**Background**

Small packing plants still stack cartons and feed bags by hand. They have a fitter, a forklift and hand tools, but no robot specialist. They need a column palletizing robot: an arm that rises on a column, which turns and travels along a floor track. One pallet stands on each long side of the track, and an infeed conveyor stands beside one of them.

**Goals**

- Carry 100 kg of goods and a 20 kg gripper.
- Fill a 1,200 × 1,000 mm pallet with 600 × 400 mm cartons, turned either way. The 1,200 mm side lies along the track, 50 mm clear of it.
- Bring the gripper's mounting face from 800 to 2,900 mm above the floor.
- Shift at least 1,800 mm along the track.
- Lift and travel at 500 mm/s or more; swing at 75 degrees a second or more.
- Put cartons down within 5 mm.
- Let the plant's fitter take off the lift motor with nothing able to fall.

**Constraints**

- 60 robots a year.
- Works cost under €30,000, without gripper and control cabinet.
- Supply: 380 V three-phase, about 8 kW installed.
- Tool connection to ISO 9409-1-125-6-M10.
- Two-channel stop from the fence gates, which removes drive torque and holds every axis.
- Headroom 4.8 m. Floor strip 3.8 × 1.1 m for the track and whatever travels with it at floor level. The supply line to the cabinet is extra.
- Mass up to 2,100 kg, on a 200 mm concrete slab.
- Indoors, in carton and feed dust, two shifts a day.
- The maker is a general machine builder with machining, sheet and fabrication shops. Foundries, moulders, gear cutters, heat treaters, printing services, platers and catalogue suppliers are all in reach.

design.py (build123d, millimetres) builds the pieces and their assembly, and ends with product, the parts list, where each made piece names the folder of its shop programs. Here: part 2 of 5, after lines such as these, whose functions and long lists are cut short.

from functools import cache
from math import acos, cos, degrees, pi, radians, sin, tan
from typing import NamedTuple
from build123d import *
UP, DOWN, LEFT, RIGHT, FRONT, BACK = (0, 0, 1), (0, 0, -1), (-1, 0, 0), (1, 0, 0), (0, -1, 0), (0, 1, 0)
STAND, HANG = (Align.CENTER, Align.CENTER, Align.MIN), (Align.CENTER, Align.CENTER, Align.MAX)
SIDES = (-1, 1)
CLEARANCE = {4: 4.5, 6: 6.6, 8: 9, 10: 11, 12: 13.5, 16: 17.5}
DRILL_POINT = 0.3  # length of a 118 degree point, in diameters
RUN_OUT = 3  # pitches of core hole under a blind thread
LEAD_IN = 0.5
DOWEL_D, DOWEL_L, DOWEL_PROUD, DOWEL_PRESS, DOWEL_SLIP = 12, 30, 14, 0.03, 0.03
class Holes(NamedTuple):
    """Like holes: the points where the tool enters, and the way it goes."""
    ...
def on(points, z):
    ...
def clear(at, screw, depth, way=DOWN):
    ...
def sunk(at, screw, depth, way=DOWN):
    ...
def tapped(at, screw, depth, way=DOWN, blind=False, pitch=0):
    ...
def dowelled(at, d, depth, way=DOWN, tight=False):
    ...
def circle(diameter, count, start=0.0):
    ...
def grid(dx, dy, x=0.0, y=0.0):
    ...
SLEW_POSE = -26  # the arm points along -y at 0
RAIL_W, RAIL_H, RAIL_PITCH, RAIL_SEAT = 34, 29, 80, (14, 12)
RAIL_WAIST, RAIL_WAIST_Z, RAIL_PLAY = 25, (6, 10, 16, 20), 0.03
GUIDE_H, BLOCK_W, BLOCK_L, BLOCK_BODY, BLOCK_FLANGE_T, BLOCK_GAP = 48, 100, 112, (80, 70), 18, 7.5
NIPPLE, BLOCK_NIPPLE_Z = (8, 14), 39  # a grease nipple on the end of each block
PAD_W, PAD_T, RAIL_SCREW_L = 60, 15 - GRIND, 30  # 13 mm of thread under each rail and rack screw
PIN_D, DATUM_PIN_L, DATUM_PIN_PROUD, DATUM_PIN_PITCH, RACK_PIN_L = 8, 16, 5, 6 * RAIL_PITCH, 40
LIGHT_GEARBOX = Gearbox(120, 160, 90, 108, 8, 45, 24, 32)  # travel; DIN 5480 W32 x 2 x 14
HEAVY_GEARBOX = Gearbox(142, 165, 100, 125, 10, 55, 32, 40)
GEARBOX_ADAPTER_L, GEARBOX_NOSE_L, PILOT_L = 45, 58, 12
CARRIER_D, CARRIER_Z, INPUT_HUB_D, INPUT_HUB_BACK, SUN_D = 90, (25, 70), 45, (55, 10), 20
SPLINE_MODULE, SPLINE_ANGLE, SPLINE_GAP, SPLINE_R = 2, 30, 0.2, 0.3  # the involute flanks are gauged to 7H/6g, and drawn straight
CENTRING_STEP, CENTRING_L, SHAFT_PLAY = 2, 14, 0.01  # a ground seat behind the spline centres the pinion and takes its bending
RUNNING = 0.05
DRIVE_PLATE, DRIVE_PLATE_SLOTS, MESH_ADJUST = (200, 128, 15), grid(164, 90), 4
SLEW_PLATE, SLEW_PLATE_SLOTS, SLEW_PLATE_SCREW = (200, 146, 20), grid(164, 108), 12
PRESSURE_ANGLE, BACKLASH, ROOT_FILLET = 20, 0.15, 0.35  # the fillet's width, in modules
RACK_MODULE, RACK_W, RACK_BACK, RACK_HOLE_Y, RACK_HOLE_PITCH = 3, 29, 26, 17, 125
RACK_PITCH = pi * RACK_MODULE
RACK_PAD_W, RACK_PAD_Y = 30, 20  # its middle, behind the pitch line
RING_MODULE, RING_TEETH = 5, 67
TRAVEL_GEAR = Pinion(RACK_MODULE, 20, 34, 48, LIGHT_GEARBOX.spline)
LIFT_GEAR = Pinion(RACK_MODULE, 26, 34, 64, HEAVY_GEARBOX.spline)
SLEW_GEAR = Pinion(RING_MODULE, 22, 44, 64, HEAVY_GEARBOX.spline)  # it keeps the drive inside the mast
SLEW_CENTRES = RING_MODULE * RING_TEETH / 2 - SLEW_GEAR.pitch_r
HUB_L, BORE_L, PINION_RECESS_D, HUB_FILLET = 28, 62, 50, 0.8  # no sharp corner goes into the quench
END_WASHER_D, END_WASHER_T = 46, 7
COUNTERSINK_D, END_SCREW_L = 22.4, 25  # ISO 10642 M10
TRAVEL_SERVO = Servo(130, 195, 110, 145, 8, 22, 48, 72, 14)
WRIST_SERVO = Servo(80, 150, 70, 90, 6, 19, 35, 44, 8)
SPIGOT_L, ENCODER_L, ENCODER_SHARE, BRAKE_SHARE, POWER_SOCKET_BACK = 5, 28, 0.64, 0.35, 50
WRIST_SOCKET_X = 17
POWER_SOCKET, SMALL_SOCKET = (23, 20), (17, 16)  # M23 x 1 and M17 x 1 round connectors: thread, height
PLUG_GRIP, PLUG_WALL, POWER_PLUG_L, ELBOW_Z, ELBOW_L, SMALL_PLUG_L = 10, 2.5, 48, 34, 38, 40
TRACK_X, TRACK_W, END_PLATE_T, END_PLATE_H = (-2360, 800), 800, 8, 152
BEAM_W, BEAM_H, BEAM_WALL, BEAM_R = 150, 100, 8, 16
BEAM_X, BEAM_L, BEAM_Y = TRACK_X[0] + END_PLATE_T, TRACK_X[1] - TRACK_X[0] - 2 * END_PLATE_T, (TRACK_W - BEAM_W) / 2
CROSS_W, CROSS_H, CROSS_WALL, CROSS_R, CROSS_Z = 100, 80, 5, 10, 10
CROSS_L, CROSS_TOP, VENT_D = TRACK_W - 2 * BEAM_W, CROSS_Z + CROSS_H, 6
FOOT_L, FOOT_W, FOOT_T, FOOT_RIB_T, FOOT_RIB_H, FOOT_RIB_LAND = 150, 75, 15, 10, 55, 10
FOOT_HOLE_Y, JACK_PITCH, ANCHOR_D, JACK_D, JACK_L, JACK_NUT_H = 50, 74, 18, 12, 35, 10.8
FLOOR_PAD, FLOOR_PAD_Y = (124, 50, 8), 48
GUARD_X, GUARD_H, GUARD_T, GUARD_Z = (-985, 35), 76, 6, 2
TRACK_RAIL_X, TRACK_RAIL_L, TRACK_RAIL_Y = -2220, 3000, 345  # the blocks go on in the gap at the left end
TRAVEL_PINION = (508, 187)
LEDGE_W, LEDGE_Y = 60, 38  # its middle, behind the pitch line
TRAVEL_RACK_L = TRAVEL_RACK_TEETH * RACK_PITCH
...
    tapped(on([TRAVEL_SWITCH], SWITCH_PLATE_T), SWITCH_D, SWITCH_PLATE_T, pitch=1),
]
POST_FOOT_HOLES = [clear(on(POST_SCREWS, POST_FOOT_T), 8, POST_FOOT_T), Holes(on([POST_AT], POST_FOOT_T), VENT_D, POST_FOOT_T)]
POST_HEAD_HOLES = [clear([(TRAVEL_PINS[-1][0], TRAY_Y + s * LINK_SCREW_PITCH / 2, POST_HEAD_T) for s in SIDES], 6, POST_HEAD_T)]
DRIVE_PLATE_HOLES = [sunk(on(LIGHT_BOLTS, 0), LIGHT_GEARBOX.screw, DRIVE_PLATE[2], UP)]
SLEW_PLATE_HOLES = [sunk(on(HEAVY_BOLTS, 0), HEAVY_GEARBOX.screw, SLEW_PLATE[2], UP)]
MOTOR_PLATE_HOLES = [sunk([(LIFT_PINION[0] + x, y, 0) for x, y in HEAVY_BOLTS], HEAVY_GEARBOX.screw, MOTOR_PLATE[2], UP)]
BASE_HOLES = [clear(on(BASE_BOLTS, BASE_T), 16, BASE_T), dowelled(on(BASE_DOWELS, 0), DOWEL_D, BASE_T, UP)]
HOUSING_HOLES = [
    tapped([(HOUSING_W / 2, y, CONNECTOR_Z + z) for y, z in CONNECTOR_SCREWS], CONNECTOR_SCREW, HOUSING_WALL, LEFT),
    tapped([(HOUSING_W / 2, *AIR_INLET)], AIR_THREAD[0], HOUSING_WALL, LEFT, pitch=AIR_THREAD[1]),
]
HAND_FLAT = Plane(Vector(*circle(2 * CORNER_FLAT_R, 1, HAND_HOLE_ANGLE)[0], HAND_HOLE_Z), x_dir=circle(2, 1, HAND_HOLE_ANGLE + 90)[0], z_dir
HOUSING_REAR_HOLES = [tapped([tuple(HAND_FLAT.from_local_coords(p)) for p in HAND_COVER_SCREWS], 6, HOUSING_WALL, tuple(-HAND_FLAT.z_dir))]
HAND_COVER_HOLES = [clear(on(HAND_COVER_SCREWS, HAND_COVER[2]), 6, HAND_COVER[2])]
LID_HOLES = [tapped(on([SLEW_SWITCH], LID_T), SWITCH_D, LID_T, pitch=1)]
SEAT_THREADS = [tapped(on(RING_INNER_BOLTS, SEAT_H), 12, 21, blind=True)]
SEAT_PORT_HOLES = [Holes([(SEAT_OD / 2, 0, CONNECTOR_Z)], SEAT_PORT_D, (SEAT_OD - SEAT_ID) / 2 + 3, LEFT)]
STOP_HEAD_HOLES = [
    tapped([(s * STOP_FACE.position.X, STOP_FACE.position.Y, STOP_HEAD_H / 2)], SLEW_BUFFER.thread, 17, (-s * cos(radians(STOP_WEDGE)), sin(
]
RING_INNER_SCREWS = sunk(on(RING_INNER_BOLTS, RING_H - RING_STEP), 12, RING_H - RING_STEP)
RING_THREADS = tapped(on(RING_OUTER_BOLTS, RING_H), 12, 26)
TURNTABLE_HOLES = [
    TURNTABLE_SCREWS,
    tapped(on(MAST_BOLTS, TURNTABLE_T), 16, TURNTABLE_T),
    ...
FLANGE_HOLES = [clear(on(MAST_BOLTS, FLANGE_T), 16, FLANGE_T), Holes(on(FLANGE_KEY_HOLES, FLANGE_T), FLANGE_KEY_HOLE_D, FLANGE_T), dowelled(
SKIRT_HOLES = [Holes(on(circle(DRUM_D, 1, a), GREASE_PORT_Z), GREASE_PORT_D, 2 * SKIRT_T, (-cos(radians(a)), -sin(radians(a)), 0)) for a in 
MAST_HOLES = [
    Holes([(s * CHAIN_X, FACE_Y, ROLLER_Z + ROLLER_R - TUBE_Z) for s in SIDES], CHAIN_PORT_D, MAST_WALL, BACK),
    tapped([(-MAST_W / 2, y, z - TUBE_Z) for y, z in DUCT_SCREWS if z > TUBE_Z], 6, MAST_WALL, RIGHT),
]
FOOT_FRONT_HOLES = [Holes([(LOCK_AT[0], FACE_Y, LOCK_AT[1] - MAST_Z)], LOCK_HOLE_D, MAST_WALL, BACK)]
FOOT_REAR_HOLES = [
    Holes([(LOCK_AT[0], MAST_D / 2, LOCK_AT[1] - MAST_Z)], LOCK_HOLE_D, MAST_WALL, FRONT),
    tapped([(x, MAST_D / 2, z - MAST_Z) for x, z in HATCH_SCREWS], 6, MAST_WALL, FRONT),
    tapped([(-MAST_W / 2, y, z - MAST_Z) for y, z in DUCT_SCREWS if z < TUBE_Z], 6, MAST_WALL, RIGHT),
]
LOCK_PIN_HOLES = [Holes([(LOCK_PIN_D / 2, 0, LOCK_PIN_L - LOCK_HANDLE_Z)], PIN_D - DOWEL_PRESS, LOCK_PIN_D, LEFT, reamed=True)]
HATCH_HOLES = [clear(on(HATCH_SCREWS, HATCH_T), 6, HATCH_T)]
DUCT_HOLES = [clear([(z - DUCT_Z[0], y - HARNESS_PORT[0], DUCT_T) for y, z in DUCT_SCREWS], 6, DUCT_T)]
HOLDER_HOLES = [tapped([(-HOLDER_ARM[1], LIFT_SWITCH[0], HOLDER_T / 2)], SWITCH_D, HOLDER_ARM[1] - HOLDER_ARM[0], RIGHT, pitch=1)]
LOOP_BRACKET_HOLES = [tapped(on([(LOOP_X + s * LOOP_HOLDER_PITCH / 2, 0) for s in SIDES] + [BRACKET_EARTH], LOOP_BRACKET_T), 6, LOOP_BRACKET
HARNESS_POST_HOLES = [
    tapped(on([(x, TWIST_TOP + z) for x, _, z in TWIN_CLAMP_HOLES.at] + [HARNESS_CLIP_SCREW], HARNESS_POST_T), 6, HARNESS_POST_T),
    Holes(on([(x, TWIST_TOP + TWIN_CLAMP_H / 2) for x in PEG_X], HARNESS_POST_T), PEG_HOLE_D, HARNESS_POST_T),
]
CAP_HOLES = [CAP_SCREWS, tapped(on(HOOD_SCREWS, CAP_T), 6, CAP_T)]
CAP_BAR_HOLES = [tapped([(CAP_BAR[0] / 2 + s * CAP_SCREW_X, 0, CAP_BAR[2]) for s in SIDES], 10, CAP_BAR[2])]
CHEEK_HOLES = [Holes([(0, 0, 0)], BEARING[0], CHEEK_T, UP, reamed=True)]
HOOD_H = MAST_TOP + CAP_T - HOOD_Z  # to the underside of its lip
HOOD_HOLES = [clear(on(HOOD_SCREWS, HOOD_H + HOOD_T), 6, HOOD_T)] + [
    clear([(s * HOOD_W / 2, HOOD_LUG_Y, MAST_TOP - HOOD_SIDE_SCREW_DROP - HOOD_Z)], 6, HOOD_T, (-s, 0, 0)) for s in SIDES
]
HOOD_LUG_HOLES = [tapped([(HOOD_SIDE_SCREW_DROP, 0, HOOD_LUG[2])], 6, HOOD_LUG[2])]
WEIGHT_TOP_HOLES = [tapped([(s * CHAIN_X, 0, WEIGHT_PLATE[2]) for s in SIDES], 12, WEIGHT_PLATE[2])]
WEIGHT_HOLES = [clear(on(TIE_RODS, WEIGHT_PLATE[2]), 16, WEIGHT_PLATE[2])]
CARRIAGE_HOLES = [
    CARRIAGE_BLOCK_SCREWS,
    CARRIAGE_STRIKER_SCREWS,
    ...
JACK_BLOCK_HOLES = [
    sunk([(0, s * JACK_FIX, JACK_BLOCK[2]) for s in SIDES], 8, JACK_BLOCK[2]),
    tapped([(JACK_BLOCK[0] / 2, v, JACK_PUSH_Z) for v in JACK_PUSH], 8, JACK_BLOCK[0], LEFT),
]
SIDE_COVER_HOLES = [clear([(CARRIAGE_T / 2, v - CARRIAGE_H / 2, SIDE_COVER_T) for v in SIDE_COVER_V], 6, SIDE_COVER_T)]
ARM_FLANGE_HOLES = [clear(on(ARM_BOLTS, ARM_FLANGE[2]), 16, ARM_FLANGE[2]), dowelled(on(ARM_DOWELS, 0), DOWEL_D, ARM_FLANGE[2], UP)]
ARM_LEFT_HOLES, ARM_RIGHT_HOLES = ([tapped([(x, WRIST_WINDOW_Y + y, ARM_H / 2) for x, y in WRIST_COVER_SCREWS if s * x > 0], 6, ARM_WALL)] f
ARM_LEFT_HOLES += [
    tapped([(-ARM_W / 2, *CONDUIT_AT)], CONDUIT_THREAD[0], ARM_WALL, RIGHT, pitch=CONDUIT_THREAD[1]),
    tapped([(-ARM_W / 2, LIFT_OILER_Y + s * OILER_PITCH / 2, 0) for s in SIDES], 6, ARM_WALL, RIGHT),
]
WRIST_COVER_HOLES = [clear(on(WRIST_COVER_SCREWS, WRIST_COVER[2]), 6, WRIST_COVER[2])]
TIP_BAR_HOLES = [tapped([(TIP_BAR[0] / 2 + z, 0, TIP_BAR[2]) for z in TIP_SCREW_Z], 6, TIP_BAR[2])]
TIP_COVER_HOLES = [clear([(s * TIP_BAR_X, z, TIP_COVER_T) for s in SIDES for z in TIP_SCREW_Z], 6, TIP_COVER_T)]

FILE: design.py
WRIST_SEAT_HOLES = [sunk(on(REDUCER_BOLTS, -ARM_WALL), 8, ARM_WALL + WRIST_SEAT_T, UP)]
REDUCER_THREADS = tapped(on(REDUCER_BOLTS, WRIST_SEAT_T), 8, REDUCER_FLANGE[1], UP)
OUTPUT_THREADS = tapped(on(OUTPUT_BOLTS, 0), 8, 20, UP)
TOOL_H = TOOL_T + TOOL_NECK[1]
TOOL_SCREWS = sunk(on(OUTPUT_BOLTS, TOOL_REGISTER[1]), 8, TOOL_H - TOOL_REGISTER[1], UP)
TOOL_HOLES = [
    TOOL_SCREWS,
    tapped(on(TOOL_BOLTS, 0), 10, TOOL_T, UP),
    Holes(on([TOOL_PIN], 0), TOOL_PIN_SIZE[0], TOOL_T, UP, reamed=True),
    dowelled(on(OUTPUT_PIN, TOOL_H), OUTPUT_PIN_SIZE[0], TOOL_H - TOOL_REGISTER[1], tight=True),
]
FRAME_PLATE_HOLES = [
    clear(on(TOOL_BOLTS, FRAME_PLATE[2]), 10, FRAME_PLATE[2]),
    dowelled(on([TOOL_PIN], FRAME_PLATE[2] - TOOL_PIN_SEAT[1]), TOOL_PIN_SIZE[0], FRAME_PLATE[2] - TOOL_PIN_SEAT[1], tight=True),
    Holes(on([TOOL_PIN], FRAME_PLATE[2]), *TOOL_PIN_SEAT),
]
GRIPPER_PAD_HOLES = [tapped([(0, s * GRIPPER_SCREW_PITCH / 2, 0) for s in SIDES], 10, GRIPPER_PAD[2], UP), Holes([(0, 0, 0)], PIN_D, GRIPPER_PAD[2], UP, reamed=True)]
FRAME_END_L, FRAME_BAR_L = FRAME_W - 2 * FRAME_CAP_T, FRAME_L - 2 * FRAME_TUBE
FRAME_END_HOLES = [Holes([(FRAME_END_L / 2, -FRAME_TUBE / 2, FRAME_TUBE / 2)], FRAME_HOLE_D, FRAME_WALL, BACK)]
FRAME_BAR_HOLES = [Holes([(FRAME_BAR_L / 2, 0, 0)], VENT_D, FRAME_WALL, UP)]


# ================================================================ features that many pieces share
def drill(*rows):
    """Cuts rows of holes into the part that is being built."""
    for row in rows:
        mouths = [Plane(p, z_dir=-Vector(row.way)) for p in row.at]
        with Locations(*mouths):
            Cylinder(row.d / 2, row.depth, align=HANG, mode=Mode.SUBTRACT)
            if row.seat:
                Cylinder(row.seat[0] / 2, row.seat[1], align=HANG, mode=Mode.SUBTRACT)
            if row.reamed:
                Cone(row.d / 2, row.d / 2 + LEAD_IN, LEAD_IN, align=HANG, mode=Mode.SUBTRACT)
        if row.blind:
            core, depth = row.core, row.depth + RUN_OUT * row.pitch
            with Locations(*[m.offset(-depth) for m in mouths]):
                Cylinder(core / 2, depth, align=STAND, mode=Mode.SUBTRACT)
                Cone(0, core / 2, DRILL_POINT * core, align=HANG, mode=Mode.SUBTRACT)


def round_step(d, z0, z1, mode=Mode.ADD):
    with Locations((0, 0, z0)):
        Cylinder(d / 2, z1 - z0, align=STAND, mode=mode)


def hexagon_step(across, z0, z1, mode=Mode.ADD):
    with BuildSketch(Plane.XY.offset(z0)) as outline:
        RegularPolygon(across / 2, 6, major_radius=False)
    extrude(outline.sketch, amount=z1 - z0, mode=mode)


def between(xs, ys, radius=0):
    """A rectangle from one corner to the other, in the sketch that is being drawn."""
    with Locations((sum(xs) / 2, sum(ys) / 2)):
        if radius:
            RectangleRounded(xs[1] - xs[0], ys[1] - ys[0], radius)
        else:
            Rectangle(xs[1] - xs[0], ys[1] - ys[0])


def folded(plane, corners, thickness, radius):
    """The section of a folded sheet, from the corners of its middle line and its inside radius."""
    with BuildSketch(plane) as section:
        with BuildLine():
            FilletPolyline(*corners, radius=radius + thickness / 2)
        trace(line_width=thickness)
    return section.sketch


def bar(length, width, height, holes=(), wall=0, radius=0):
    """A sawn flat or tube along x, lying on z = 0."""
    with BuildPart() as piece:
        with BuildSketch(Plane.YZ):
            between((-width / 2, width / 2), (0, height), radius)
            if wall:
                with Locations((0, height / 2)):
                    RectangleRounded(width - 2 * wall, height - 2 * wall, radius - wall, mode=Mode.SUBTRACT)
        extrude(amount=length)
        drill(*holes)
    return piece.part


def plate(xs, ys, thickness, holes=(), radius=0):
    """A rectangular plate on z = 0."""
    with BuildPart() as piece:
        with BuildSketch():
            between(xs, ys, radius)
        extrude(amount=thickness)
        drill(*holes)
    return piece.part


def shaped_plate(corners, thickness, holes=()):
    with BuildPart() as piece:
        with BuildSketch():
            Polygon(*corners, align=None)
        extrude(amount=thickness, dir=UP)
        drill(*holes)
    return piece.part


def about(width):
    return (-width / 2, width / 2)


def turned(profile, holes=()):
    """A piece turned about z from its (radius, z) outline."""
    with BuildPart() as piece:
        with BuildSketch(Plane.XZ):
            Polygon(*profile, align=None)
        revolve(axis=Axis.Z)
        drill(*holes)
    return piece.part


def spline_corners(d, thinning=0):
    """The teeth of a DIN 5480 shaft, drawn out to its reference diameter."""
    teeth, mean_r, slope = round(d / SPLINE_MODULE) - 2, (d - SPLINE_MODULE) / 2, tan(radians(SPLINE_ANGLE))
    flank = [(r, pi * mean_r / teeth / 2 - (r - mean_r) * slope - thinning) for r in (d / 2 - SPLINE_MODULE - 1.5 * SPLINE_GAP, d / 2)]
    tooth = [(r, -half) for r, half in flank] + flank[::-1]
    return [(r * c - half * s, r * s + half * c) for c, s in circle(2, teeth) for r, half in tooth]


def spline_broach(d):
    with BuildSketch() as section:
        Polygon(*spline_corners(d), align=None)
        fillet([v for v in section.vertices() if Vector(v).length > d / 2], SPLINE_R)
    return section.sketch


def gear_outline(plane, module, teeth, tip_r, root_r, thinning, turn=0):
    """Involute teeth, the first one centred on the angle turn."""
    pitch_r = module * teeth / 2
    base_r = pitch_r * cos(radians(PRESSURE_ANGLE))

    def half_tooth(r):
        roll, at_pitch = acos(min(base_r / r, 1)), radians(PRESSURE_ANGLE)
        return (pi * module / 2 - thinning) / (2 * pitch_r) + tan(at_pitch) - at_pitch - tan(roll) + roll

    def polar(r, angle):
        return (r * cos(angle), r * sin(angle))

    start_r = max(base_r, root_r)
    foot = half_tooth(start_r) + (ROOT_FILLET * module / root_r if start_r > root_r else 0)
    root_curve = [(start_r - (start_r - root_r) * v, foot - (foot - half_tooth(start_r)) * u) for u, v in circle(2, 16)[:5]]
    radii = [start_r + (tip_r - start_r) * (k / 5) ** 1.5 for k in range(6)]
    with BuildSketch(plane) as outline:
        with BuildLine():
            for k in range(teeth):
                middle, step = radians(turn) + 2 * pi * k / teeth, 2 * pi / teeth
                rising, falling = ([polar(r, middle + s * half_tooth(r)) for r in radii] for s in SIDES)
                feet = [polar(root_r, middle + s * foot) for s in SIDES]
                Spline(*rising)
                ThreePointArc(rising[-1], polar(tip_r, middle), falling[-1])
                Spline(*falling)
                if start_r > root_r:  # the fillet that the hob leaves
                    for s in SIDES:
                        Spline(*[polar(r, middle + s * angle) for r, angle in root_curve])
                ThreePointArc(feet[1], polar(root_r, middle + step / 2), polar(root_r, middle + step - foot))
        make_face()
    return outline.sketch


# ================================================================ track
def make_track_beam():
    return bar(BEAM_L, BEAM_W, BEAM_H, BEAM_HOLES, BEAM_WALL, BEAM_R)


def make_cross_tube():
    return bar(CROSS_L, CROSS_W, CROSS_H, CROSS_HOLES, CROSS_WALL, CROSS_R)


def make_track_rail_pad():
    return bar(TRACK_RAIL_L, PAD_W, PAD_T, TRACK_PAD_HOLES)


def make_track_datum_pad():
    return bar(TRACK_RAIL_L, PAD_W, PAD_T, TRACK_DATUM_HOLES)


def make_rack_ledge():
    return bar(TRAVEL_RACK_L, LEDGE_W, PAD_T, LEDGE_HOLES)


def make_left_end_plate():
    return plate(about(BEAM_W), (0, END_PLATE_H), END_PLATE_T, END_PLATE_HOLES, radius=3)


def make_right_end_plate():
    return plate(about(BEAM_W), (0, END_PLATE_H), END_PLATE_T, radius=3)


def make_foot_plate():
    with BuildPart() as foot:
        with BuildSketch():
            between(about(FOOT_L), (0, FOOT_W))
            with Locations((0, FOOT_HOLE_Y)):
                Circle(ANCHOR_D / 2, mode=Mode.SUBTRACT)
        extrude(amount=FOOT_T)
        drill(*FOOT_HOLES)
    return foot.part


def make_floor_pad():
    width, depth, thickness = FLOOR_PAD
    return plate(about(width), (FLOOR_PAD_Y - depth / 2, FLOOR_PAD_Y + depth / 2), thickness, [Holes([(0, FOOT_HOLE_Y, thickness)], ANCHOR_D, thickness)], radius=4)


def make_foot_rib():
    return shaped_plate([(0, 0), (FOOT_W, 0), (FOOT_W, FOOT_RIB_LAND), (FOOT_RIB_LAND, FOOT_RIB_H), (0, FOOT_RIB_H)], FOOT_RIB_T)


def make_foot_guard():
    return plate(GUARD_X, (0, GUARD_H), GUARD_T, GUARD_HOLES, radius=3)


def make_chain_tray():
    edge = (TRAY_W - TRAY_T) / 2
    with BuildPart() as tray:
        extrude(folded(Plane.YZ, [(-edge, TRAY_H), (-edge, TRAY_T / 2), (edge, TRAY_T / 2), (edge, TRAY_H)], TRAY_T, TRAY_T), amount=TRAY_X[1] - TRAY_X[0], dir=RIGHT)
        drill(*CHAIN_FOOT_SCREWS, *CLAMP_SCREWS)
    return tray.part


def make_inlet_plate():
    width, height, thickness = INLET_PLATE
    with BuildPart() as inlet:
        with BuildSketch():
            between(about(width), (0, height), 3)
            with Locations((0, INLET_Z)):
                Circle(INLET_BORE / 2, mode=Mode.SUBTRACT)
        extrude(amount=thickness)
        drill(*INLET_HOLES)
    return inlet.part


def make_home_flag():
    return plate(about(FLAG[0]), (0, FLAG[1]), FLAG[2], radius=2)


def make_travel_stop():
    return plate(about(TRAVEL_STOP_W), TRAVEL_STOP_Z, TRAVEL_STOP_T, TRAVEL_STOP_HOLES, radius=4)


def make_striker():
    return bar(STRIKER, STRIKER, STRIKER, STRIKER_HOLES)


# ================================================================ saddle and drives
def make_saddle():
    with BuildPart() as saddle:
        with BuildSketch():
            between(SADDLE_X, about(SADDLE_W), 3)
            with Locations(TRAVEL_PINION):
                Circle(PINION_HOLE_D / 2, mode=Mode.SUBTRACT)
        extrude(amount=SADDLE_T)
        drill(*SADDLE_HOLES)
    return saddle.part


def make_switch_plate():
    with BuildPart() as piece:
        with BuildSketch():
            between(SWITCH_PLATE_X, SWITCH_PLATE_Z, 3)
            with Locations((TRAVEL_SWITCH[0], SWITCH_PLATE_SLOT_Z)):
                SlotOverall(*SWITCH_PLATE_SLOT, mode=Mode.SUBTRACT)
        extrude(amount=SWITCH_PLATE_T)
        drill(*SWITCH_PLATE_HOLES)
    return piece.part


def make_post_foot():
    return plate(POST_FOOT_X, POST_FOOT_Y, POST_FOOT_T, POST_FOOT_HOLES, radius=4)


def make_chain_post():
    return bar(POST_L, POST_W, POST_W, (), POST_WALL, POST_R)

def make_post_head():
    near, far, top, low = POST_HEAD_Y[0] + POST_HEAD_T / 2, POST_HEAD_Y[1] - POST_HEAD_T / 2, POST_HEAD_T / 2, POST_HEAD_T - POST_HEAD_H
    with BuildPart() as head:
        extrude(folded(Plane.YZ.offset(POST_HEAD_X[0]), [(near, low), (near, top), (far, top), (far, low)], POST_HEAD_T, POST_HEAD_T), amount=POST_HEAD_X[1] - POST_HEAD_X[0], dir=RIGHT)
        drill(*POST_HEAD_HOLES)
    return head.part


def gearbox_plate(box, size, bore_x, slots, slot_angle, holes, screw=10):
    """Carries a gearbox by its pilot; the slots set the backlash."""
    with BuildPart() as piece:
        with BuildSketch():
            RectangleRounded(size[0], size[1], 4)
            with Locations((bore_x, 0)):
                Circle(box.pilot / 2, mode=Mode.SUBTRACT)
            with Locations(*slots):
                SlotCenterToCenter(MESH_ADJUST, CLEARANCE[screw], rotation=slot_angle, mode=Mode.SUBTRACT)
        extrude(amount=size[2])
        chamfer([e for e in piece.edges().group_by(Axis.Z)[-1].filter_by(GeomType.CIRCLE) if e.radius > box.pilot / 2 - 1], LEAD_IN)
        drill(*holes)
    return piece.part


def make_drive_plate():
    return gearbox_plate(LIGHT_GEARBOX, DRIVE_PLATE, 0, DRIVE_PLATE_SLOTS, 90, DRIVE_PLATE_HOLES)


def make_slew_drive_plate():
    return gearbox_plate(HEAVY_GEARBOX, SLEW_PLATE, 0, SLEW_PLATE_SLOTS, 90, SLEW_PLATE_HOLES, SLEW_PLATE_SCREW)


def make_motor_plate():
    return gearbox_plate(HEAVY_GEARBOX, MOTOR_PLATE, LIFT_PINION[0], MOTOR_PLATE_SLOTS, 0, MOTOR_PLATE_HOLES)


CENTRING_DEPTH = CENTRING_L + 2


def pinion(gear):
    """The hub stands on z = 0, against the shaft's collar."""
    module, length, centring_r = gear.module, HUB_L + gear.face, (gear.spline + CENTRING_STEP) / 2
    with BuildPart() as piece:
        extrude(gear_outline(Plane.XY.offset(HUB_L), module, gear.teeth, gear.pitch_r + module, gear.pitch_r - 1.25 * module, BACKLASH), amount=gear.face, dir=UP)
        round_step(gear.hub_d, 0, HUB_L)
        fillet([e for e in piece.edges().filter_by_position(Axis.Z, HUB_L, HUB_L).filter_by(GeomType.CIRCLE) if e.is_closed], HUB_FILLET)
        round_step(2 * centring_r, 0, CENTRING_DEPTH, Mode.SUBTRACT)
        fillet(piece.edges().filter_by_position(Axis.Z, CENTRING_DEPTH, CENTRING_DEPTH), HUB_FILLET)
        Cone(centring_r + LEAD_IN, centring_r, LEAD_IN, align=STAND, mode=Mode.SUBTRACT)
        if length > BORE_L:
            round_step(PINION_RECESS_D, BORE_L, length, Mode.SUBTRACT)
            fillet(piece.edges().filter_by_position(Axis.Z, BORE_L, BORE_L), HUB_FILLET)
        round_step(gear.spline - 2 * SPLINE_MODULE, 0, BORE_L, Mode.SUBTRACT)
        extrude(spline_broach(gear.spline), amount=BORE_L, dir=UP, mode=Mode.SUBTRACT)
    return piece.part


def make_rack_pinion():
    return pinion(TRAVEL_GEAR)


def make_lift_pinion():
    return pinion(LIFT_GEAR)


def make_slew_pinion():
    return pinion(SLEW_GEAR)


END_WASHER_PROFILE = [
    (CLEARANCE[10] / 2, 0), (END_WASHER_D / 2, 0), (END_WASHER_D / 2, END_WASHER_T), (COUNTERSINK_D / 2, END_WASHER_T),
    (CLEARANCE[10] / 2, END_WASHER_T - (COUNTERSINK_D - CLEARANCE[10]) / 2),
]


def make_end_washer():
    return turned(END_WASHER_PROFILE)


# ================================================================ slew housing
def make_base_plate():
    notch = BASE_W / 2 - BASE_NOTCH_Y
    with BuildPart() as base:
        with BuildSketch():
            Rectangle(BASE_W, BASE_W)
            with Locations(*[(0, s * BASE_W / 2) for s in SIDES]):  # the notches leave the block screws free
                RectangleRounded(2 * BASE_NOTCH_X, 2 * notch, BASE_NOTCH_R, mode=Mode.SUBTRACT)
            with Locations(*grid(BASE_W, BASE_W)):
                RectangleRounded(BASE_W - 2 * BASE_CORNER_X, 2 * notch, BASE_NOTCH_R, mode=Mode.SUBTRACT)
        extrude(amount=BASE_T)
        drill(*BASE_HOLES)
    return base.part


def octagon(inset):
    """Half the width and half the flat of the housing, so far inside its skin."""
    return HOUSING_W / 2 - inset, HOUSING_FLAT / 2 - inset * tan(radians(22.5))


def housing_wall(side):
    w, f = octagon(HOUSING_WALL / 2)
    corners = [(-w, HOUSING_SEAM_Y), (-w, side * f), (-f, side * w), (f, side * w), (w, side * f), (w, HOUSING_SEAM_Y)]
    return folded(Plane.XY, corners, HOUSING_WALL, HOUSING_R)


def make_housing_front():
    with BuildPart() as wall:
        extrude(housing_wall(-1), amount=HOUSING_H, dir=UP)
        with BuildSketch(Plane.YZ.offset(HOUSING_W / 2)):
            with Locations((0, CONNECTOR_Z)):
                RectangleRounded(*CONNECTOR_WINDOW, 4)
        extrude(amount=-HOUSING_WALL, mode=Mode.SUBTRACT)
        drill(*HOUSING_HOLES)
    return wall.part


def make_housing_rear():
    with BuildPart() as wall:
        extrude(housing_wall(1), amount=HOUSING_H, dir=UP)
        with BuildSketch(HAND_FLAT):
            RectangleRounded(*HAND_HOLE, 15)
        extrude(amount=-HOUSING_WALL, mode=Mode.SUBTRACT)
        drill(*HOUSING_REAR_HOLES)
    return wall.part


def make_hand_cover():
    return plate(about(HAND_COVER[0]), about(HAND_COVER[1]), HAND_COVER[2], HAND_COVER_HOLES, radius=6)


def make_housing_lid():
    w, f = octagon(HOUSING_WALL + WELD_GAP)
    with BuildPart() as lid:
        with BuildSketch() as outline:
            Polygon((w, -f), (w, f), (f, w), (-f, w), (-w, f), (-w, -f), (-f, -w), (f, -w), align=None)
            fillet(outline.vertices(), HOUSING_R)
            Circle(LID_BORE / 2, mode=Mode.SUBTRACT)
        extrude(amount=LID_T)
        drill(*LID_HOLES)
    return lid.part


SEAT_LIP_R = RING_SPLIT / 2 + RUNNING  # the pilot of the inner ring
SEAT_PROFILE = [
    (SEAT_ID / 2, 0), (SEAT_OD / 2, 0), (SEAT_OD / 2, SEAT_H + SEAT_LIP_H), (SEAT_LIP_R + LEAD_IN, SEAT_H + SEAT_LIP_H),
    (SEAT_LIP_R, SEAT_H + SEAT_LIP_H - LEAD_IN), (SEAT_LIP_R, SEAT_H), (SEAT_ID / 2, SEAT_H),
]


def make_ring_seat():
    return turned(SEAT_PROFILE, SEAT_THREADS + SEAT_PORT_HOLES)


def make_gear_tray():
    with BuildPart() as tray:
        with BuildSketch():
            Circle(SEAT_ID / 2 - WELD_GAP)
            Circle(SLEEVE_D / 2 + WELD_GAP, mode=Mode.SUBTRACT)
        extrude(amount=GEAR_TRAY_T)
    return tray.part


def make_cable_sleeve():
    with BuildPart() as sleeve:
        round_step(SLEEVE_D, 0, SLEEVE_L)
        round_step(SLEEVE_D - 2 * SLEEVE_WALL, 0, SLEEVE_L, Mode.SUBTRACT)
    return sleeve.part


def make_stop_post():
    return bar(STOP_POST_H, STOP_POST_W, STOP_POST_W)


def make_stop_head():
    flank = [(STOP_HEAD_HALF + y * tan(radians(STOP_WEDGE)), y) for y in about(STOP_POST_W)]
    return shaped_plate(flank + [(-x, y) for x, y in flank[::-1]], STOP_HEAD_H, STOP_HEAD_HOLES)


def make_turntable():
    with BuildPart() as table:
        with BuildSketch():
            Circle(TURNTABLE_D / 2)
            Circle(TURNTABLE_BORE / 2, mode=Mode.SUBTRACT)
            with Locations((0, SLEW_CENTRES)):
                Circle(SLEW_PINION_HOLE_D / 2, mode=Mode.SUBTRACT)
            Rectangle(TURNTABLE_NECK, SLEW_CENTRES, align=(Align.CENTER, Align.MIN), mode=Mode.SUBTRACT)
            with Locations(RING_DOWELS[1]):
                SlotCenterToCenter(*DOWEL_SLOT, rotation=RING_DOWEL_ANGLE, mode=Mode.SUBTRACT)
        extrude(amount=TURNTABLE_T)
        drill(*TURNTABLE_HOLES)
    return table.part


# ================================================================ mast
def make_mast_flange():
    with BuildPart() as flange:
        with BuildSketch():
            Circle(DRUM_D / 2 - SKIRT_T - WELD_GAP)
            RectangleRounded(*MAST_INSIDE, mode=Mode.SUBTRACT)
        extrude(amount=FLANGE_T)
        drill(*FLANGE_HOLES)
    return flange.part


def make_drum_skirt():
    with BuildPart() as skirt:
        with BuildSketch():
            Circle(DRUM_D / 2)
            Circle(DRUM_D / 2 - SKIRT_T, mode=Mode.SUBTRACT)
        extrude(amount=SKIRT_H)
        drill(*SKIRT_HOLES)
    return skirt.part


def make_mast_tube():
    with BuildPart() as mast:
        with BuildSketch():
            RectangleRounded(MAST_W, MAST_D, MAST_R)
            RectangleRounded(*MAST_INSIDE, mode=Mode.SUBTRACT)
        extrude(amount=MAST_L - MAST_FOOT_H)
        drill(*MAST_HOLES)
    return mast.part


def mast_channel(side):
    x, y = (MAST_W - MAST_WALL) / 2, side * (MAST_D - MAST_WALL) / 2
    return folded(Plane.XY, [(-x, 0), (-x, y), (x, y), (x, 0)], MAST_WALL, MAST_INSIDE[2])


def make_mast_foot_front():
    with BuildPart() as channel:
        extrude(mast_channel(-1), amount=MAST_FOOT_H, dir=UP)
        drill(*FOOT_FRONT_HOLES)
    return channel.part


def make_mast_foot_rear():
    with BuildPart() as channel:
        extrude(mast_channel(1), amount=MAST_FOOT_H, dir=UP)
        with BuildSketch(Plane.XZ.offset(-MAST_D / 2)):
            for low, high in WINDOW_Z:
                between(about(WINDOW_W), (low - MAST_Z, high - MAST_Z), WINDOW_R)
        extrude(amount=MAST_WALL, mode=Mode.SUBTRACT)
        drill(Holes([(-MAST_W / 2, HARNESS_PORT[0], HARNESS_PORT[1] - MAST_Z)], PORT_D, MAST_WALL, RIGHT), *FOOT_REAR_HOLES)
    return channel.part


def make_weight_rest():
    return bar(*WEIGHT_REST)


LOCK_PIN_PROFILE = [
    (0, 0), (LOCK_PIN_D / 2 - LOCK_PIN_TIP, 0), (LOCK_PIN_D / 2, LOCK_PIN_TIP), (LOCK_PIN_D / 2, LOCK_PIN_L - 1), (LOCK_PIN_D / 2 - 1, LOCK_PIN_L), (0, LOCK_PIN_L),
]


def make_lock_pin():
    return turned(LOCK_PIN_PROFILE, LOCK_PIN_HOLES)


def make_pin_holster():
    return bar(HOLSTER_L, HOLSTER_W, HOLSTER_W, (), HOLSTER_WALL, HOLSTER_R)


def mast_rib(width):
    return shaped_plate([(0, 0), (width, 0), (width, RIB_KNEE), (RIB_TOP_W, RIB_H), (0, RIB_H)], RIB_T)


def make_front_rib():
    return mast_rib(FRONT_RIB_W)


def make_rear_rib():
    return mast_rib(REAR_RIB_W)


def make_lifting_lug():
    with BuildPart() as lug:
        with BuildSketch() as outline:
            Polygon((0, 0), (LUG_W, LUG_R), (LUG_W, LUG_H + LUG_R), (0, LUG_H), align=None)
            fillet(outline.vertices().group_by(Axis.X)[-1], 2 * LUG_R)
            with Locations(LUG_EYE[:2]):
                Circle(LUG_LOBE_R)
            for x, y, d in (LUG_EYE, LUG_SMALL_EYE):
                with Locations((x, y)):
                    Circle(d / 2, mode=Mode.SUBTRACT)
        extrude(amount=LUG_T)
    return lug.part


def make_slew_dog():
    return plate((DRUM_D / 2, DOG_R), (DOG_Z, MAST_Z), DOG_T)


def make_dog_plate():
    side = [(r, DOG_PLATE_W / 2) for r in DOG_PLATE_R] + [(r, DOG_T / 2) for r in (DOG_NECK_R, DOG_R)]
    return shaped_plate([(r, -y) for r, y in side] + side[::-1], DOG_PLATE_T)


def make_lift_stop():
    return bar(LIFT_STOP, LIFT_STOP, LIFT_STOP, LIFT_STOP_HOLES)


def make_stop_backing():
    return bar(*STOP_BACKING)


def make_lift_rail_pad():
    return bar(LIFT_RAIL_L, PAD_W, PAD_T, LIFT_PAD_HOLES)


def make_lift_datum_pad():
    return bar(LIFT_RAIL_L, PAD_W, PAD_T, LIFT_DATUM_HOLES)


def make_lift_rack_pad():
    return bar(LIFT_RACK_L, RACK_PAD_W, PAD_T, RACK_PAD_HOLES)


def make_switch_holder():
    inner, outer = HOLDER_ARM
    foot_y = FACE_Y + MAST_R
    return shaped_plate([(0, foot_y), (0, HOLDER_Y[1]), (-outer, HOLDER_Y[1]), (-outer, HOLDER_Y[0]), (-inner, HOLDER_Y[0]), (-inner, foot_y)], HOLDER_T, HOLDER_HOLES)


def make_mast_conduit_bracket():
    return plate((LOOP_BRACKET_X, -MAST_W / 2), about(LOOP_BRACKET_H), LOOP_BRACKET_T, LOOP_BRACKET_HOLES)


def make_harness_post():
    """Its foot is welded to the far wall under the weight's rest; only its nose, which carries the clamp, comes near the slew axis."""
    (left, right), (low, high) = HARNESS_POST_X, HARNESS_POST_FOOT_Z
    wall, nose, top = -MAST_INSIDE[0] / 2, right + HARNESS_POST_NOSE, TWIST_TOP + TWIN_CLAMP_H
    corners = [(wall, low), (right, low), (right, TWIST_TOP - HARNESS_POST_NOSE), (nose, TWIST_TOP), (nose, top), (left, top), (left, high), (wall, high)]
    return shaped_plate(corners, HARNESS_POST_T, HARNESS_POST_HOLES)


def make_cable_duct():
    low, high, wall, lip = DUCT_T / 2, DUCT_D - DUCT_T / 2, (DUCT_W - DUCT_T) / 2, DUCT_W / 2 + DUCT_LIP
    with BuildPart() as duct:
        extrude(folded(Plane.YZ, [(-lip, low), (-wall, low), (-wall, high), (wall, high), (wall, low), (lip, low)], DUCT_T, DUCT_T), amount=DUCT_Z[1] - DUCT_Z[0], dir=RIGHT)
        drill(*DUCT_HOLES)
    return duct.part


def make_hatch():
    return plate(about(HATCH_W), HATCH_Z, HATCH_T, HATCH_HOLES, radius=10)


def make_mast_cap():
    with BuildPart() as cap:
        with BuildSketch() as outline:
            between(about(MAST_W), (CAP_FRONT, MAST_D / 2))
            fillet(outline.vertices().group_by(Axis.Y)[-1], MAST_R)
        extrude(amount=CAP_T)
        drill(*CAP_HOLES)
    return cap.part


def make_cap_bar():
    return bar(*CAP_BAR, CAP_BAR_HOLES)


def make_hood_lug():
    return bar(*HOOD_LUG, HOOD_LUG_HOLES)


def make_roller_cheek():
    with BuildPart() as cheek:
        with BuildSketch():
            between(about(CHEEK_W), (0, MAST_TOP - ROLLER_Z))
            Circle(CHEEK_W / 2)
        extrude(amount=CHEEK_T)
        drill(*CHEEK_HOLES)
    return cheek.part


def make_hood():
    side, front = (HOOD_W - HOOD_T) / 2, CAP_FRONT - 1.5 * HOOD_T
    wall_h, top = MAST_TOP - HOOD_Z - HOOD_T, HOOD_H + HOOD_T / 2
    with BuildPart() as hood:
        extrude(folded(Plane.XY, [(-side, HOOD_BACK), (-side, front), (side, front), (side, HOOD_BACK)], HOOD_T, HOOD_T), amount=wall_h, dir=UP)
        extrude(folded(Plane.YZ.offset(-HOOD_LIP[0] / 2), [(front, wall_h), (front, top), (front + HOOD_LIP[1], top)], HOOD_T, HOOD_T), amount=HOOD_LIP[0], dir=RIGHT)
        drill(*HOOD_HOLES)
    return hood.part


def make_head_roller():
    """Two grooves for the leaf chains; a 6202 bearing in each end."""
    end, seat_r = ROLLER_L / 2, (BEARING[1] - BEARING_PRESS) / 2
    with BuildPart() as roller:
        round_step(ROLLER_D, -end, end)
        for s in SIDES:
            round_step(ROLLER_D, s * CHAIN_X - ROLLER_GROOVE / 2, s * CHAIN_X + ROLLER_GROOVE / 2, Mode.SUBTRACT)
        round_step(ROLLER_TREAD, -end, end)
        round_step(ROLLER_BORE, -end, end, Mode.SUBTRACT)
        with Locations(Plane.XY.offset(end), Plane((0, 0, -end), z_dir=DOWN)):
            Cylinder(seat_r, BEARING[2], align=HANG, mode=Mode.SUBTRACT)
            Cone(seat_r, seat_r + LEAD_IN, LEAD_IN, align=HANG, mode=Mode.SUBTRACT)
    return roller.part


AXLE_R, CLIP_Z = (BEARING[0] - AXLE_PLAY) / 2, CHEEK_GAP + 2 * CHEEK_T + CLIP_PLAY
AXLE_L = CLIP_Z + CLIP_GROOVE_W + AXLE_END
AXLE_PROFILE = [
    (0, -AXLE_HEAD[1]), (AXLE_HEAD[0] / 2, -AXLE_HEAD[1]), (AXLE_HEAD[0] / 2, 0), (AXLE_R, 0), (AXLE_R, CLIP_Z), (CLIP[0] / 2, CLIP_Z),
    (CLIP[0] / 2, CLIP_Z + CLIP_GROOVE_W), (AXLE_R, CLIP_Z + CLIP_GROOVE_W), (AXLE_R, AXLE_L - 1), (AXLE_R - 1, AXLE_L), (0, AXLE_L),
]
SPACER_BORE = BEARING[0] + 0.5


def make_roller_axle():
    return turned(AXLE_PROFILE)


def make_roller_spacer():
    return turned([(SPACER_BORE / 2, 0), (SPACER_D / 2, 0), (SPACER_D / 2, SPACER_L), (SPACER_BORE / 2, SPACER_L)])


def make_weight_plate():
    with BuildPart() as weight:
        with BuildSketch():
            RectangleRounded(*WEIGHT_PLATE[:2], WEIGHT_R)
            RectangleRounded(*WEIGHT_HOLLOW, WEIGHT_R, mode=Mode.SUBTRACT)
        extrude(amount=WEIGHT_PLATE[2])
        drill(*WEIGHT_HOLES)
    return weight.part


def make_weight_top_plate():
    return plate(about(WEIGHT_PLATE[0]), about(WEIGHT_PLATE[1]), WEIGHT_PLATE[2], WEIGHT_HOLES + WEIGHT_TOP_HOLES, WEIGHT_R)


def make_weight_shoe():
    """Eight lobes slide on the mast's inside."""
    reach = [size - 2 * SHOE_PLAY for size in MAST_INSIDE[:2]]
    with BuildPart() as shoe:
        with BuildSketch():
            RectangleRounded(*WEIGHT_PLATE[:2], WEIGHT_R)
            with Locations(*[(0, s * SHOE_AT[1]) for s in SIDES]):
                RectangleRounded(reach[0], SHOE_W, 5)
            with Locations(*[(s * SHOE_AT[0], 0) for s in SIDES]):
                RectangleRounded(SHOE_W, reach[1], 5)
            RectangleRounded(*WEIGHT_HOLLOW, WEIGHT_R, mode=Mode.SUBTRACT)
            with Locations(*TIE_RODS):
                Circle(CLEARANCE[16] / 2, mode=Mode.SUBTRACT)
        extrude(amount=SHOE_T)
    return shoe.part


# ================================================================ carriage, arm and tool frame
def make_carriage_plate():
    with BuildPart() as carriage:
        with BuildSketch():
            between(about(CARRIAGE_W), (0, CARRIAGE_H))
            between((LIFT_RAIL_X - BLOCK_W / 2, CARRIAGE_W / 2), (2 * RAIL_CLAMP_V, -RAIL_CLAMP_V))  # the tab over the rail clamp
            with Locations((LIFT_PINION[0], GEARBOX_V)):
                Circle(LIFT_PINION_HOLE_D / 2, mode=Mode.SUBTRACT)
        extrude(amount=CARRIAGE_T)
        drill(*CARRIAGE_HOLES)
    return carriage.part


def make_jack_block():
    return plate(about(JACK_BLOCK[0]), about(JACK_BLOCK[1]), JACK_BLOCK[2], JACK_BLOCK_HOLES)


def make_side_cover():
    return plate((0, SIDE_COVER_W), about(CARRIAGE_H), SIDE_COVER_T, SIDE_COVER_HOLES, radius=2)


def make_arm_flange():
    return plate(about(ARM_FLANGE[0]), about(ARM_FLANGE[1]), ARM_FLANGE[2], ARM_FLANGE_HOLES, radius=4)


def arm_half(side, holes):
    """One of the two channels that are welded into the arm's box, from the root toward -y."""
    web, flange = side * (ARM_W - ARM_WALL) / 2, (ARM_H - ARM_WALL) / 2
    with BuildPart() as half:
        extrude(folded(Plane.XZ, [(0, flange), (web, flange), (web, -flange), (0, -flange)], ARM_WALL, ARM_R), amount=ARM_L, dir=FRONT)
        with BuildSketch(Plane.XY.offset(ARM_H / 2)):
            with Locations((0, WRIST_WINDOW_Y)):
                RectangleRounded(*WRIST_WINDOW)
        extrude(amount=-ARM_WALL, mode=Mode.SUBTRACT)
        drill(Holes([(0, WRIST_Y - ROOT_Y, -ARM_H / 2)], WRIST_HOLE_D, ARM_WALL, UP), *holes)
    return half.part


def make_arm_left_half():
    return arm_half(-1, [Holes([(*ARM_PORT, ARM_H / 2)], PORT_D, ARM_WALL), *ARM_LEFT_HOLES])


def make_arm_right_half():
    return arm_half(1, ARM_RIGHT_HOLES)


def make_wrist_cover():
    return plate(about(WRIST_COVER[0]), about(WRIST_COVER[1]), WRIST_COVER[2], WRIST_COVER_HOLES, radius=8)


def make_arm_gusset():
    return shaped_plate([(0, 0), (GUSSET_L, 0), (GUSSET_L, GUSSET_LAND), (GUSSET_LAND, GUSSET_H), (0, GUSSET_H)], GUSSET_T)


def make_arm_conduit_bracket():
    return plate((LOOP_BRACKET_X, -ARM_W / 2), about(LOOP_BRACKET_H), LOOP_BRACKET_T, LOOP_BRACKET_HOLES)


def make_tip_bar():
    return bar(*TIP_BAR, TIP_BAR_HOLES)


def make_tip_cover():
    return plate(about(ARM_W), about(ARM_H), TIP_COVER_T, TIP_COVER_HOLES, radius=ARM_R)


WRIST_STEP_R = WRIST_HOLE_D / 2 - 0.3

WRIST_SEAT_PROFILE = [
    (REDUCER_D / 2, -ARM_WALL), (WRIST_STEP_R, -ARM_WALL), (WRIST_STEP_R, 0), (WRIST_SEAT_D / 2, 0), (WRIST_SEAT_D / 2, WRIST_SEAT_T),
    (REDUCER_D / 2 + LEAD_IN, WRIST_SEAT_T), (REDUCER_D / 2, WRIST_SEAT_T - LEAD_IN),
]


def make_wrist_seat():
    return turned(WRIST_SEAT_PROFILE, WRIST_SEAT_HOLES)


TOOL_SPIGOT_R, TOOL_TOP = (REDUCER_RECESS[0] - TOOL_SPIGOT_PLAY) / 2, TOOL_H + REDUCER_RECESS[1] - 1
TOOL_PROFILE = [
    (TOOL_REGISTER[0] / 2 + LEAD_IN, 0), (TOOL_D / 2, 0), (TOOL_D / 2, TOOL_T), (TOOL_NECK[0] / 2, TOOL_T), (TOOL_NECK[0] / 2, TOOL_H), (TOOL_SPIGOT_R, TOOL_H),
    (TOOL_SPIGOT_R, TOOL_TOP - LEAD_IN), (TOOL_SPIGOT_R - LEAD_IN, TOOL_TOP), (TOOL_BORE / 2, TOOL_TOP), (TOOL_BORE / 2, TOOL_REGISTER[1]),
    (TOOL_REGISTER[0] / 2, TOOL_REGISTER[1]), (TOOL_REGISTER[0] / 2, LEAD_IN),
]


def make_tool_flange():
    return turned(TOOL_PROFILE, TOOL_HOLES)


FRAME_SPIGOT_D = TOOL_REGISTER[0] - RUNNING


def make_frame_plate():
    width, length, thickness = FRAME_PLATE
    with BuildPart() as piece:
        Box(width, length, thickness, align=STAND)
        round_step(FRAME_SPIGOT_D, thickness, thickness + FRAME_SPIGOT_H)
        chamfer(piece.edges().sort_by(Axis.Z)[-1], LEAD_IN)
        drill(*FRAME_PLATE_HOLES)
    return piece.part


def make_frame_end_tube():
    return bar(FRAME_END_L, FRAME_TUBE, FRAME_TUBE, FRAME_END_HOLES, FRAME_WALL, FRAME_R)


def make_frame_bar():
    return bar(FRAME_BAR_L, FRAME_TUBE, FRAME_TUBE, FRAME_BAR_HOLES, FRAME_WALL, FRAME_R)


def make_gripper_pad():
    return plate(about(GRIPPER_PAD[0]), about(GRIPPER_PAD[1]), GRIPPER_PAD[2], GRIPPER_PAD_HOLES)


def make_frame_cap():
    return plate(about(FRAME_TUBE), (0, FRAME_TUBE), FRAME_CAP_T, radius=FRAME_R)


# ================================================================ bought: guides and gearing
def rail_section(play):
    foot, waist = RAIL_W / 2 + play, RAIL_WAIST / 2 + play
    a, b, c, d = RAIL_WAIST_Z
    right = [(foot, 0), (foot, a), (waist, b), (waist, c - play), (foot, d - play), (foot, RAIL_H - 3 + play), (foot - 3, RAIL_H + play)]
    with BuildSketch(Plane.YZ) as section:
        Polygon(*right, *[(-y, z) for y, z in right[::-1]], align=None)
    return section.sketch


def rail_screws(points):
    return Holes(on(points, RAIL_H), CLEARANCE[8], RAIL_H, seat=RAIL_SEAT)


def make_rail(length, points):
    with BuildPart() as rail:
        extrude(rail_section(0), amount=length, dir=RIGHT)
        drill(rail_screws(points))
    return rail.part


@cache
def make_block():
    with BuildPart() as block:
        with Locations((0, 0, BLOCK_GAP)):
            Box(BLOCK_L, BLOCK_BODY[1], GUIDE_H - BLOCK_GAP - 1, align=STAND)
        with Locations((0, 0, GUIDE_H)):
            Box(BLOCK_BODY[0], BLOCK_W, BLOCK_FLANGE_T, align=HANG)
        with Locations(Plane((BLOCK_L / 2, 0, BLOCK_NIPPLE_Z), z_dir=RIGHT)):
            Cylinder(NIPPLE[0] / 2, NIPPLE[1], align=STAND)
        extrude(rail_section(RAIL_PLAY), amount=BLOCK_L, dir=RIGHT, both=True, mode=Mode.SUBTRACT)
        drill(BLOCK_THREADS)
    return block.part


RAIL_CLAMP_THREADS = tapped([(0, s * RAIL_CLAMP_PITCH / 2, GUIDE_H) for s in SIDES], 10, BLOCK_FLANGE_T)


def make_rail_clamp():
    """Open, as in use; its lever hangs down."""
    (length, width), (stem_d, stem_l), (lever_l, lever_t, lever_w) = RAIL_CLAMP, CLAMP_STEM, CLAMP_LEVER
    with BuildPart() as clamp:
        with Locations((0, 0, BLOCK_GAP)):
            Box(length, width, GUIDE_H - BLOCK_GAP, align=STAND)
        extrude(rail_section(RAIL_CLAMP_PLAY), amount=length, dir=RIGHT, both=True, mode=Mode.SUBTRACT)
        with Locations(Plane((0, 2 - width / 2, CLAMP_LEVER_Z), z_dir=FRONT)):
            Cylinder(stem_d / 2, stem_l + 2, align=STAND)
        with Locations((8 - lever_l / 2, (lever_t - width) / 2 - stem_l, CLAMP_LEVER_Z)):
            Box(lever_l, lever_t, lever_w)
        drill(RAIL_CLAMP_THREADS)
    return clamp.part


def make_rack(teeth, points, pins):
    """Along x, its pitch line on y = 0 and its teeth toward -y; a gap is centred on each end."""
    slope, tip, root = tan(radians(PRESSURE_ANGLE)), RACK_MODULE, 1.25 * RACK_MODULE
    flanks = [(-RACK_PITCH / 4 - root * slope, root), (-RACK_PITCH / 4 + tip * slope, -tip), (RACK_PITCH / 4 - tip * slope, -tip), (RACK_PITCH / 4 + root * slope, root)]
    length = teeth * RACK_PITCH
    with BuildPart() as rack:
        with BuildSketch():
            Polygon((0, root), *[((k + 0.5) * RACK_PITCH + x, y) for k in range(teeth) for x, y in flanks], (length, root), (length, RACK_BACK), (0, RACK_BACK), align=None)
        extrude(amount=RACK_W)
        drill(rail_screws(points), dowelled(on(pins, RACK_W), PIN_D, RACK_W))
    return rack.part


def make_inner_ring():
    height, pitch_r = RING_H - RING_STEP, RING_MODULE * RING_TEETH / 2
    with BuildPart() as ring:
        round_step(RING_SPLIT, 0, height)
        with Locations((0, 0, RING_H / 2)):
            Torus(RING_SPLIT / 2, RING_BALL / 2)
        extrude(gear_outline(Plane.XY, RING_MODULE, RING_TEETH, pitch_r + 1.25 * RING_MODULE, RING_TIP_D / 2, -BACKLASH, 90 + SLEW_POSE), amount=height, dir=UP, mode=Mode.SUBTRACT)
        drill(RING_INNER_SCREWS._replace(seat=(19, 13)))
    return ring.part


def make_outer_ring():
    with BuildPart() as ring:
        round_step(RING_OD, RING_STEP, RING_H)
        round_step(RING_SPLIT + 2 * RUNNING, RING_STEP, RING_H, Mode.SUBTRACT)
        with Locations((0, 0, RING_H / 2)):
            Torus(RING_SPLIT / 2, RING_BALL / 2 + RUNNING, mode=Mode.SUBTRACT)
        with Locations(*[Rot(0, 0, a) * Plane((RING_OD / 2 - 1, 0, NIPPLE_Z), z_dir=RIGHT).location for a in NIPPLE_ANGLES]):
            Cylinder(NIPPLE[0] / 2, NIPPLE[1], align=STAND)
        drill(RING_THREADS, dowelled(on(RING_DOWELS, RING_H), DOWEL_D, DOWEL_L - DOWEL_PROUD + 2, tight=True))
    return ring.part


# ================================================================ bought: drives (the shaft points to -z)
def servo_bolts(servo):
    return circle(servo.pcd, 4, 45)


def gearbox_threads(box):
    return [tapped(on(circle(box.pcd, 4, 45), 0), box.screw, 20, UP), tapped(on(servo_bolts(TRAVEL_SERVO), box.length), 8, 18)]


def shaft_end(box):
    """Short of the pinion's face, so that the end washer clamps."""
    return 0.5 - box.collar_l - BORE_L


def shaft_thread(box):
    return tapped([(0, 0, shaft_end(box))], 10, 24, UP)


@cache
def make_gearbox_case(box):
    hub_z = box.length - INPUT_HUB_BACK[0]
    with BuildPart() as case:
        round_step(box.pilot - 0.02, -PILOT_L, 0)
        round_step(box.frame + 6, 0, GEARBOX_NOSE_L)
        round_step(box.frame, 0, box.length - GEARBOX_ADAPTER_L)
        with BuildSketch(Plane.XY.offset(box.length)):
            RectangleRounded(TRAVEL_SERVO.frame, TRAVEL_SERVO.frame, 12)
        extrude(amount=-GEARBOX_ADAPTER_L)
        round_step(box.collar + RUNNING, -PILOT_L, CARRIER_Z[0], Mode.SUBTRACT)
        round_step(CARRIER_D + 1, CARRIER_Z[0] - RUNNING, CARRIER_Z[1] + RUNNING, Mode.SUBTRACT)
        round_step(SUN_D + RUNNING, CARRIER_Z[1], hub_z, Mode.SUBTRACT)
        round_step(INPUT_HUB_D + 2, hub_z - 1, box.length, Mode.SUBTRACT)
        round_step(TRAVEL_SERVO.spigot + 0.02, box.length - SPIGOT_L - 1, box.length, Mode.SUBTRACT)
        drill(*gearbox_threads(box))
    return case.part


@cache
def make_gearbox_output(box):
    spline_z = -box.collar_l - CENTRING_L
    with BuildPart() as output:
        round_step(box.spline - 2 * SPLINE_GAP, shaft_end(box), spline_z)
        chamfer(output.edges().sort_by(Axis.Z)[0], 2 * LEAD_IN)
        with BuildSketch(Plane.XY.offset(spline_z)):
            Circle(box.spline)
            Polygon(*spline_corners(box.spline, SHAFT_PLAY), align=None, mode=Mode.SUBTRACT)
        extrude(amount=-BORE_L, mode=Mode.SUBTRACT)
        round_step(box.spline + CENTRING_STEP - SHAFT_PLAY, spline_z, -box.collar_l)
        round_step(box.collar, -box.collar_l, CARRIER_Z[0])
        round_step(CARRIER_D, *CARRIER_Z)
        drill(shaft_thread(box))
    return output.part


@cache
def make_gearbox_input(box):
    low, high = (box.length - back for back in INPUT_HUB_BACK)
    with BuildPart() as sun:
        round_step(SUN_D, CARRIER_Z[1] + 0.5, low)
        round_step(INPUT_HUB_D, low, high)
        round_step(TRAVEL_SERVO.shaft, box.length - TRAVEL_SERVO.shaft_l - 2, high, Mode.SUBTRACT)
    return sun.part


def rotor_span(servo):
    """Where the magnets lie; the brake fills the rest."""
    return 2 * servo.flange_t, servo.length * (1 - BRAKE_SHARE)


def sockets(servo):
    """Power and encoder socket: their foot and their size."""
    end = servo.length + ENCODER_L
    if servo is WRIST_SERVO:
        return [(Plane((s * WRIST_SOCKET_X, 0, end), z_dir=UP), SMALL_SOCKET) for s in SIDES]
    return [
        (Plane((servo.frame / 2, 0, servo.length - POWER_SOCKET_BACK), x_dir=DOWN, z_dir=RIGHT), POWER_SOCKET),
        (Plane((servo.frame * ENCODER_SHARE / 2 - 1, 0, end - ENCODER_L / 2), x_dir=DOWN, z_dir=RIGHT), SMALL_SOCKET),
    ]


def make_servo_stator(servo):
    low, high = rotor_span(servo)
    with BuildPart() as stator:
        with BuildSketch():
            RectangleRounded(servo.frame, servo.frame, servo.screw)
        extrude(amount=servo.length)
        with BuildSketch(Plane.XY.offset(servo.flange_t)):  # room for the key at each corner screw
            with Locations(*grid(servo.frame, servo.frame)):
                notch = servo.frame - servo.pcd * cos(radians(45)) + 2 * servo.screw
                RectangleRounded(notch, notch, servo.screw)
        extrude(amount=servo.length, mode=Mode.SUBTRACT)
        round_step(servo.spigot, -SPIGOT_L, 0)
        round_step(servo.frame * ENCODER_SHARE, servo.length, servo.length + ENCODER_L)
        round_step(servo.shaft + 8 + RUNNING, -SPIGOT_L, servo.length, Mode.SUBTRACT)
        round_step(servo.rotor + 1, low - RUNNING, high + RUNNING, Mode.SUBTRACT)
        for foot, (d, height) in sockets(servo):
            with Locations(foot.offset(-2)):
                Cylinder(d / 2, height + 2, align=STAND)
        drill(clear(on(servo_bolts(servo), servo.flange_t), servo.screw, servo.flange_t))
    return stator.part


def make_servo_rotor(servo):
    with BuildPart() as rotor:
        round_step(servo.shaft, -servo.shaft_l, -SPIGOT_L)
        round_step(servo.shaft + 8, -SPIGOT_L, servo.length - 1)
        round_step(servo.rotor, *rotor_span(servo))
    return rotor.part


def make_power_plug():
    d = POWER_SOCKET[0]
    with BuildPart() as plug:
        round_step(d + 2 * PLUG_WALL, 0, POWER_PLUG_L)
        with Locations(Plane((0, 0, ELBOW_Z), z_dir=RIGHT)):
            Cylinder(d / 2, ELBOW_L, align=STAND)
        round_step(d, 0, PLUG_GRIP, Mode.SUBTRACT)
    return plug.part


def make_small_plug():
    d = SMALL_SOCKET[0]
    with BuildPart() as plug:
        round_step(d + 2 * PLUG_WALL, 0, SMALL_PLUG_L / 2)
        with Locations((0, 0, SMALL_PLUG_L / 2)):
            Cone(d / 2, d / 2 - PLUG_WALL, SMALL_PLUG_L / 2, align=STAND)
        round_step(d, 0, PLUG_GRIP, Mode.SUBTRACT)
    return plug.part


BEVEL_Z = REDUCER_BODY_H + BEVEL_BOX / 2
BEVEL_THREADS = tapped([(x, BEVEL_REACH, BEVEL_Z + z) for x, z in servo_bolts(WRIST_SERVO)], 6, 15, FRONT)
BEVEL_AXIS = Plane((0, BEVEL_REACH, BEVEL_Z), x_dir=RIGHT, z_dir=BACK)
OUTPUT_COLLAR, OUTPUT_STUB_D = (112, 22, 48), 30
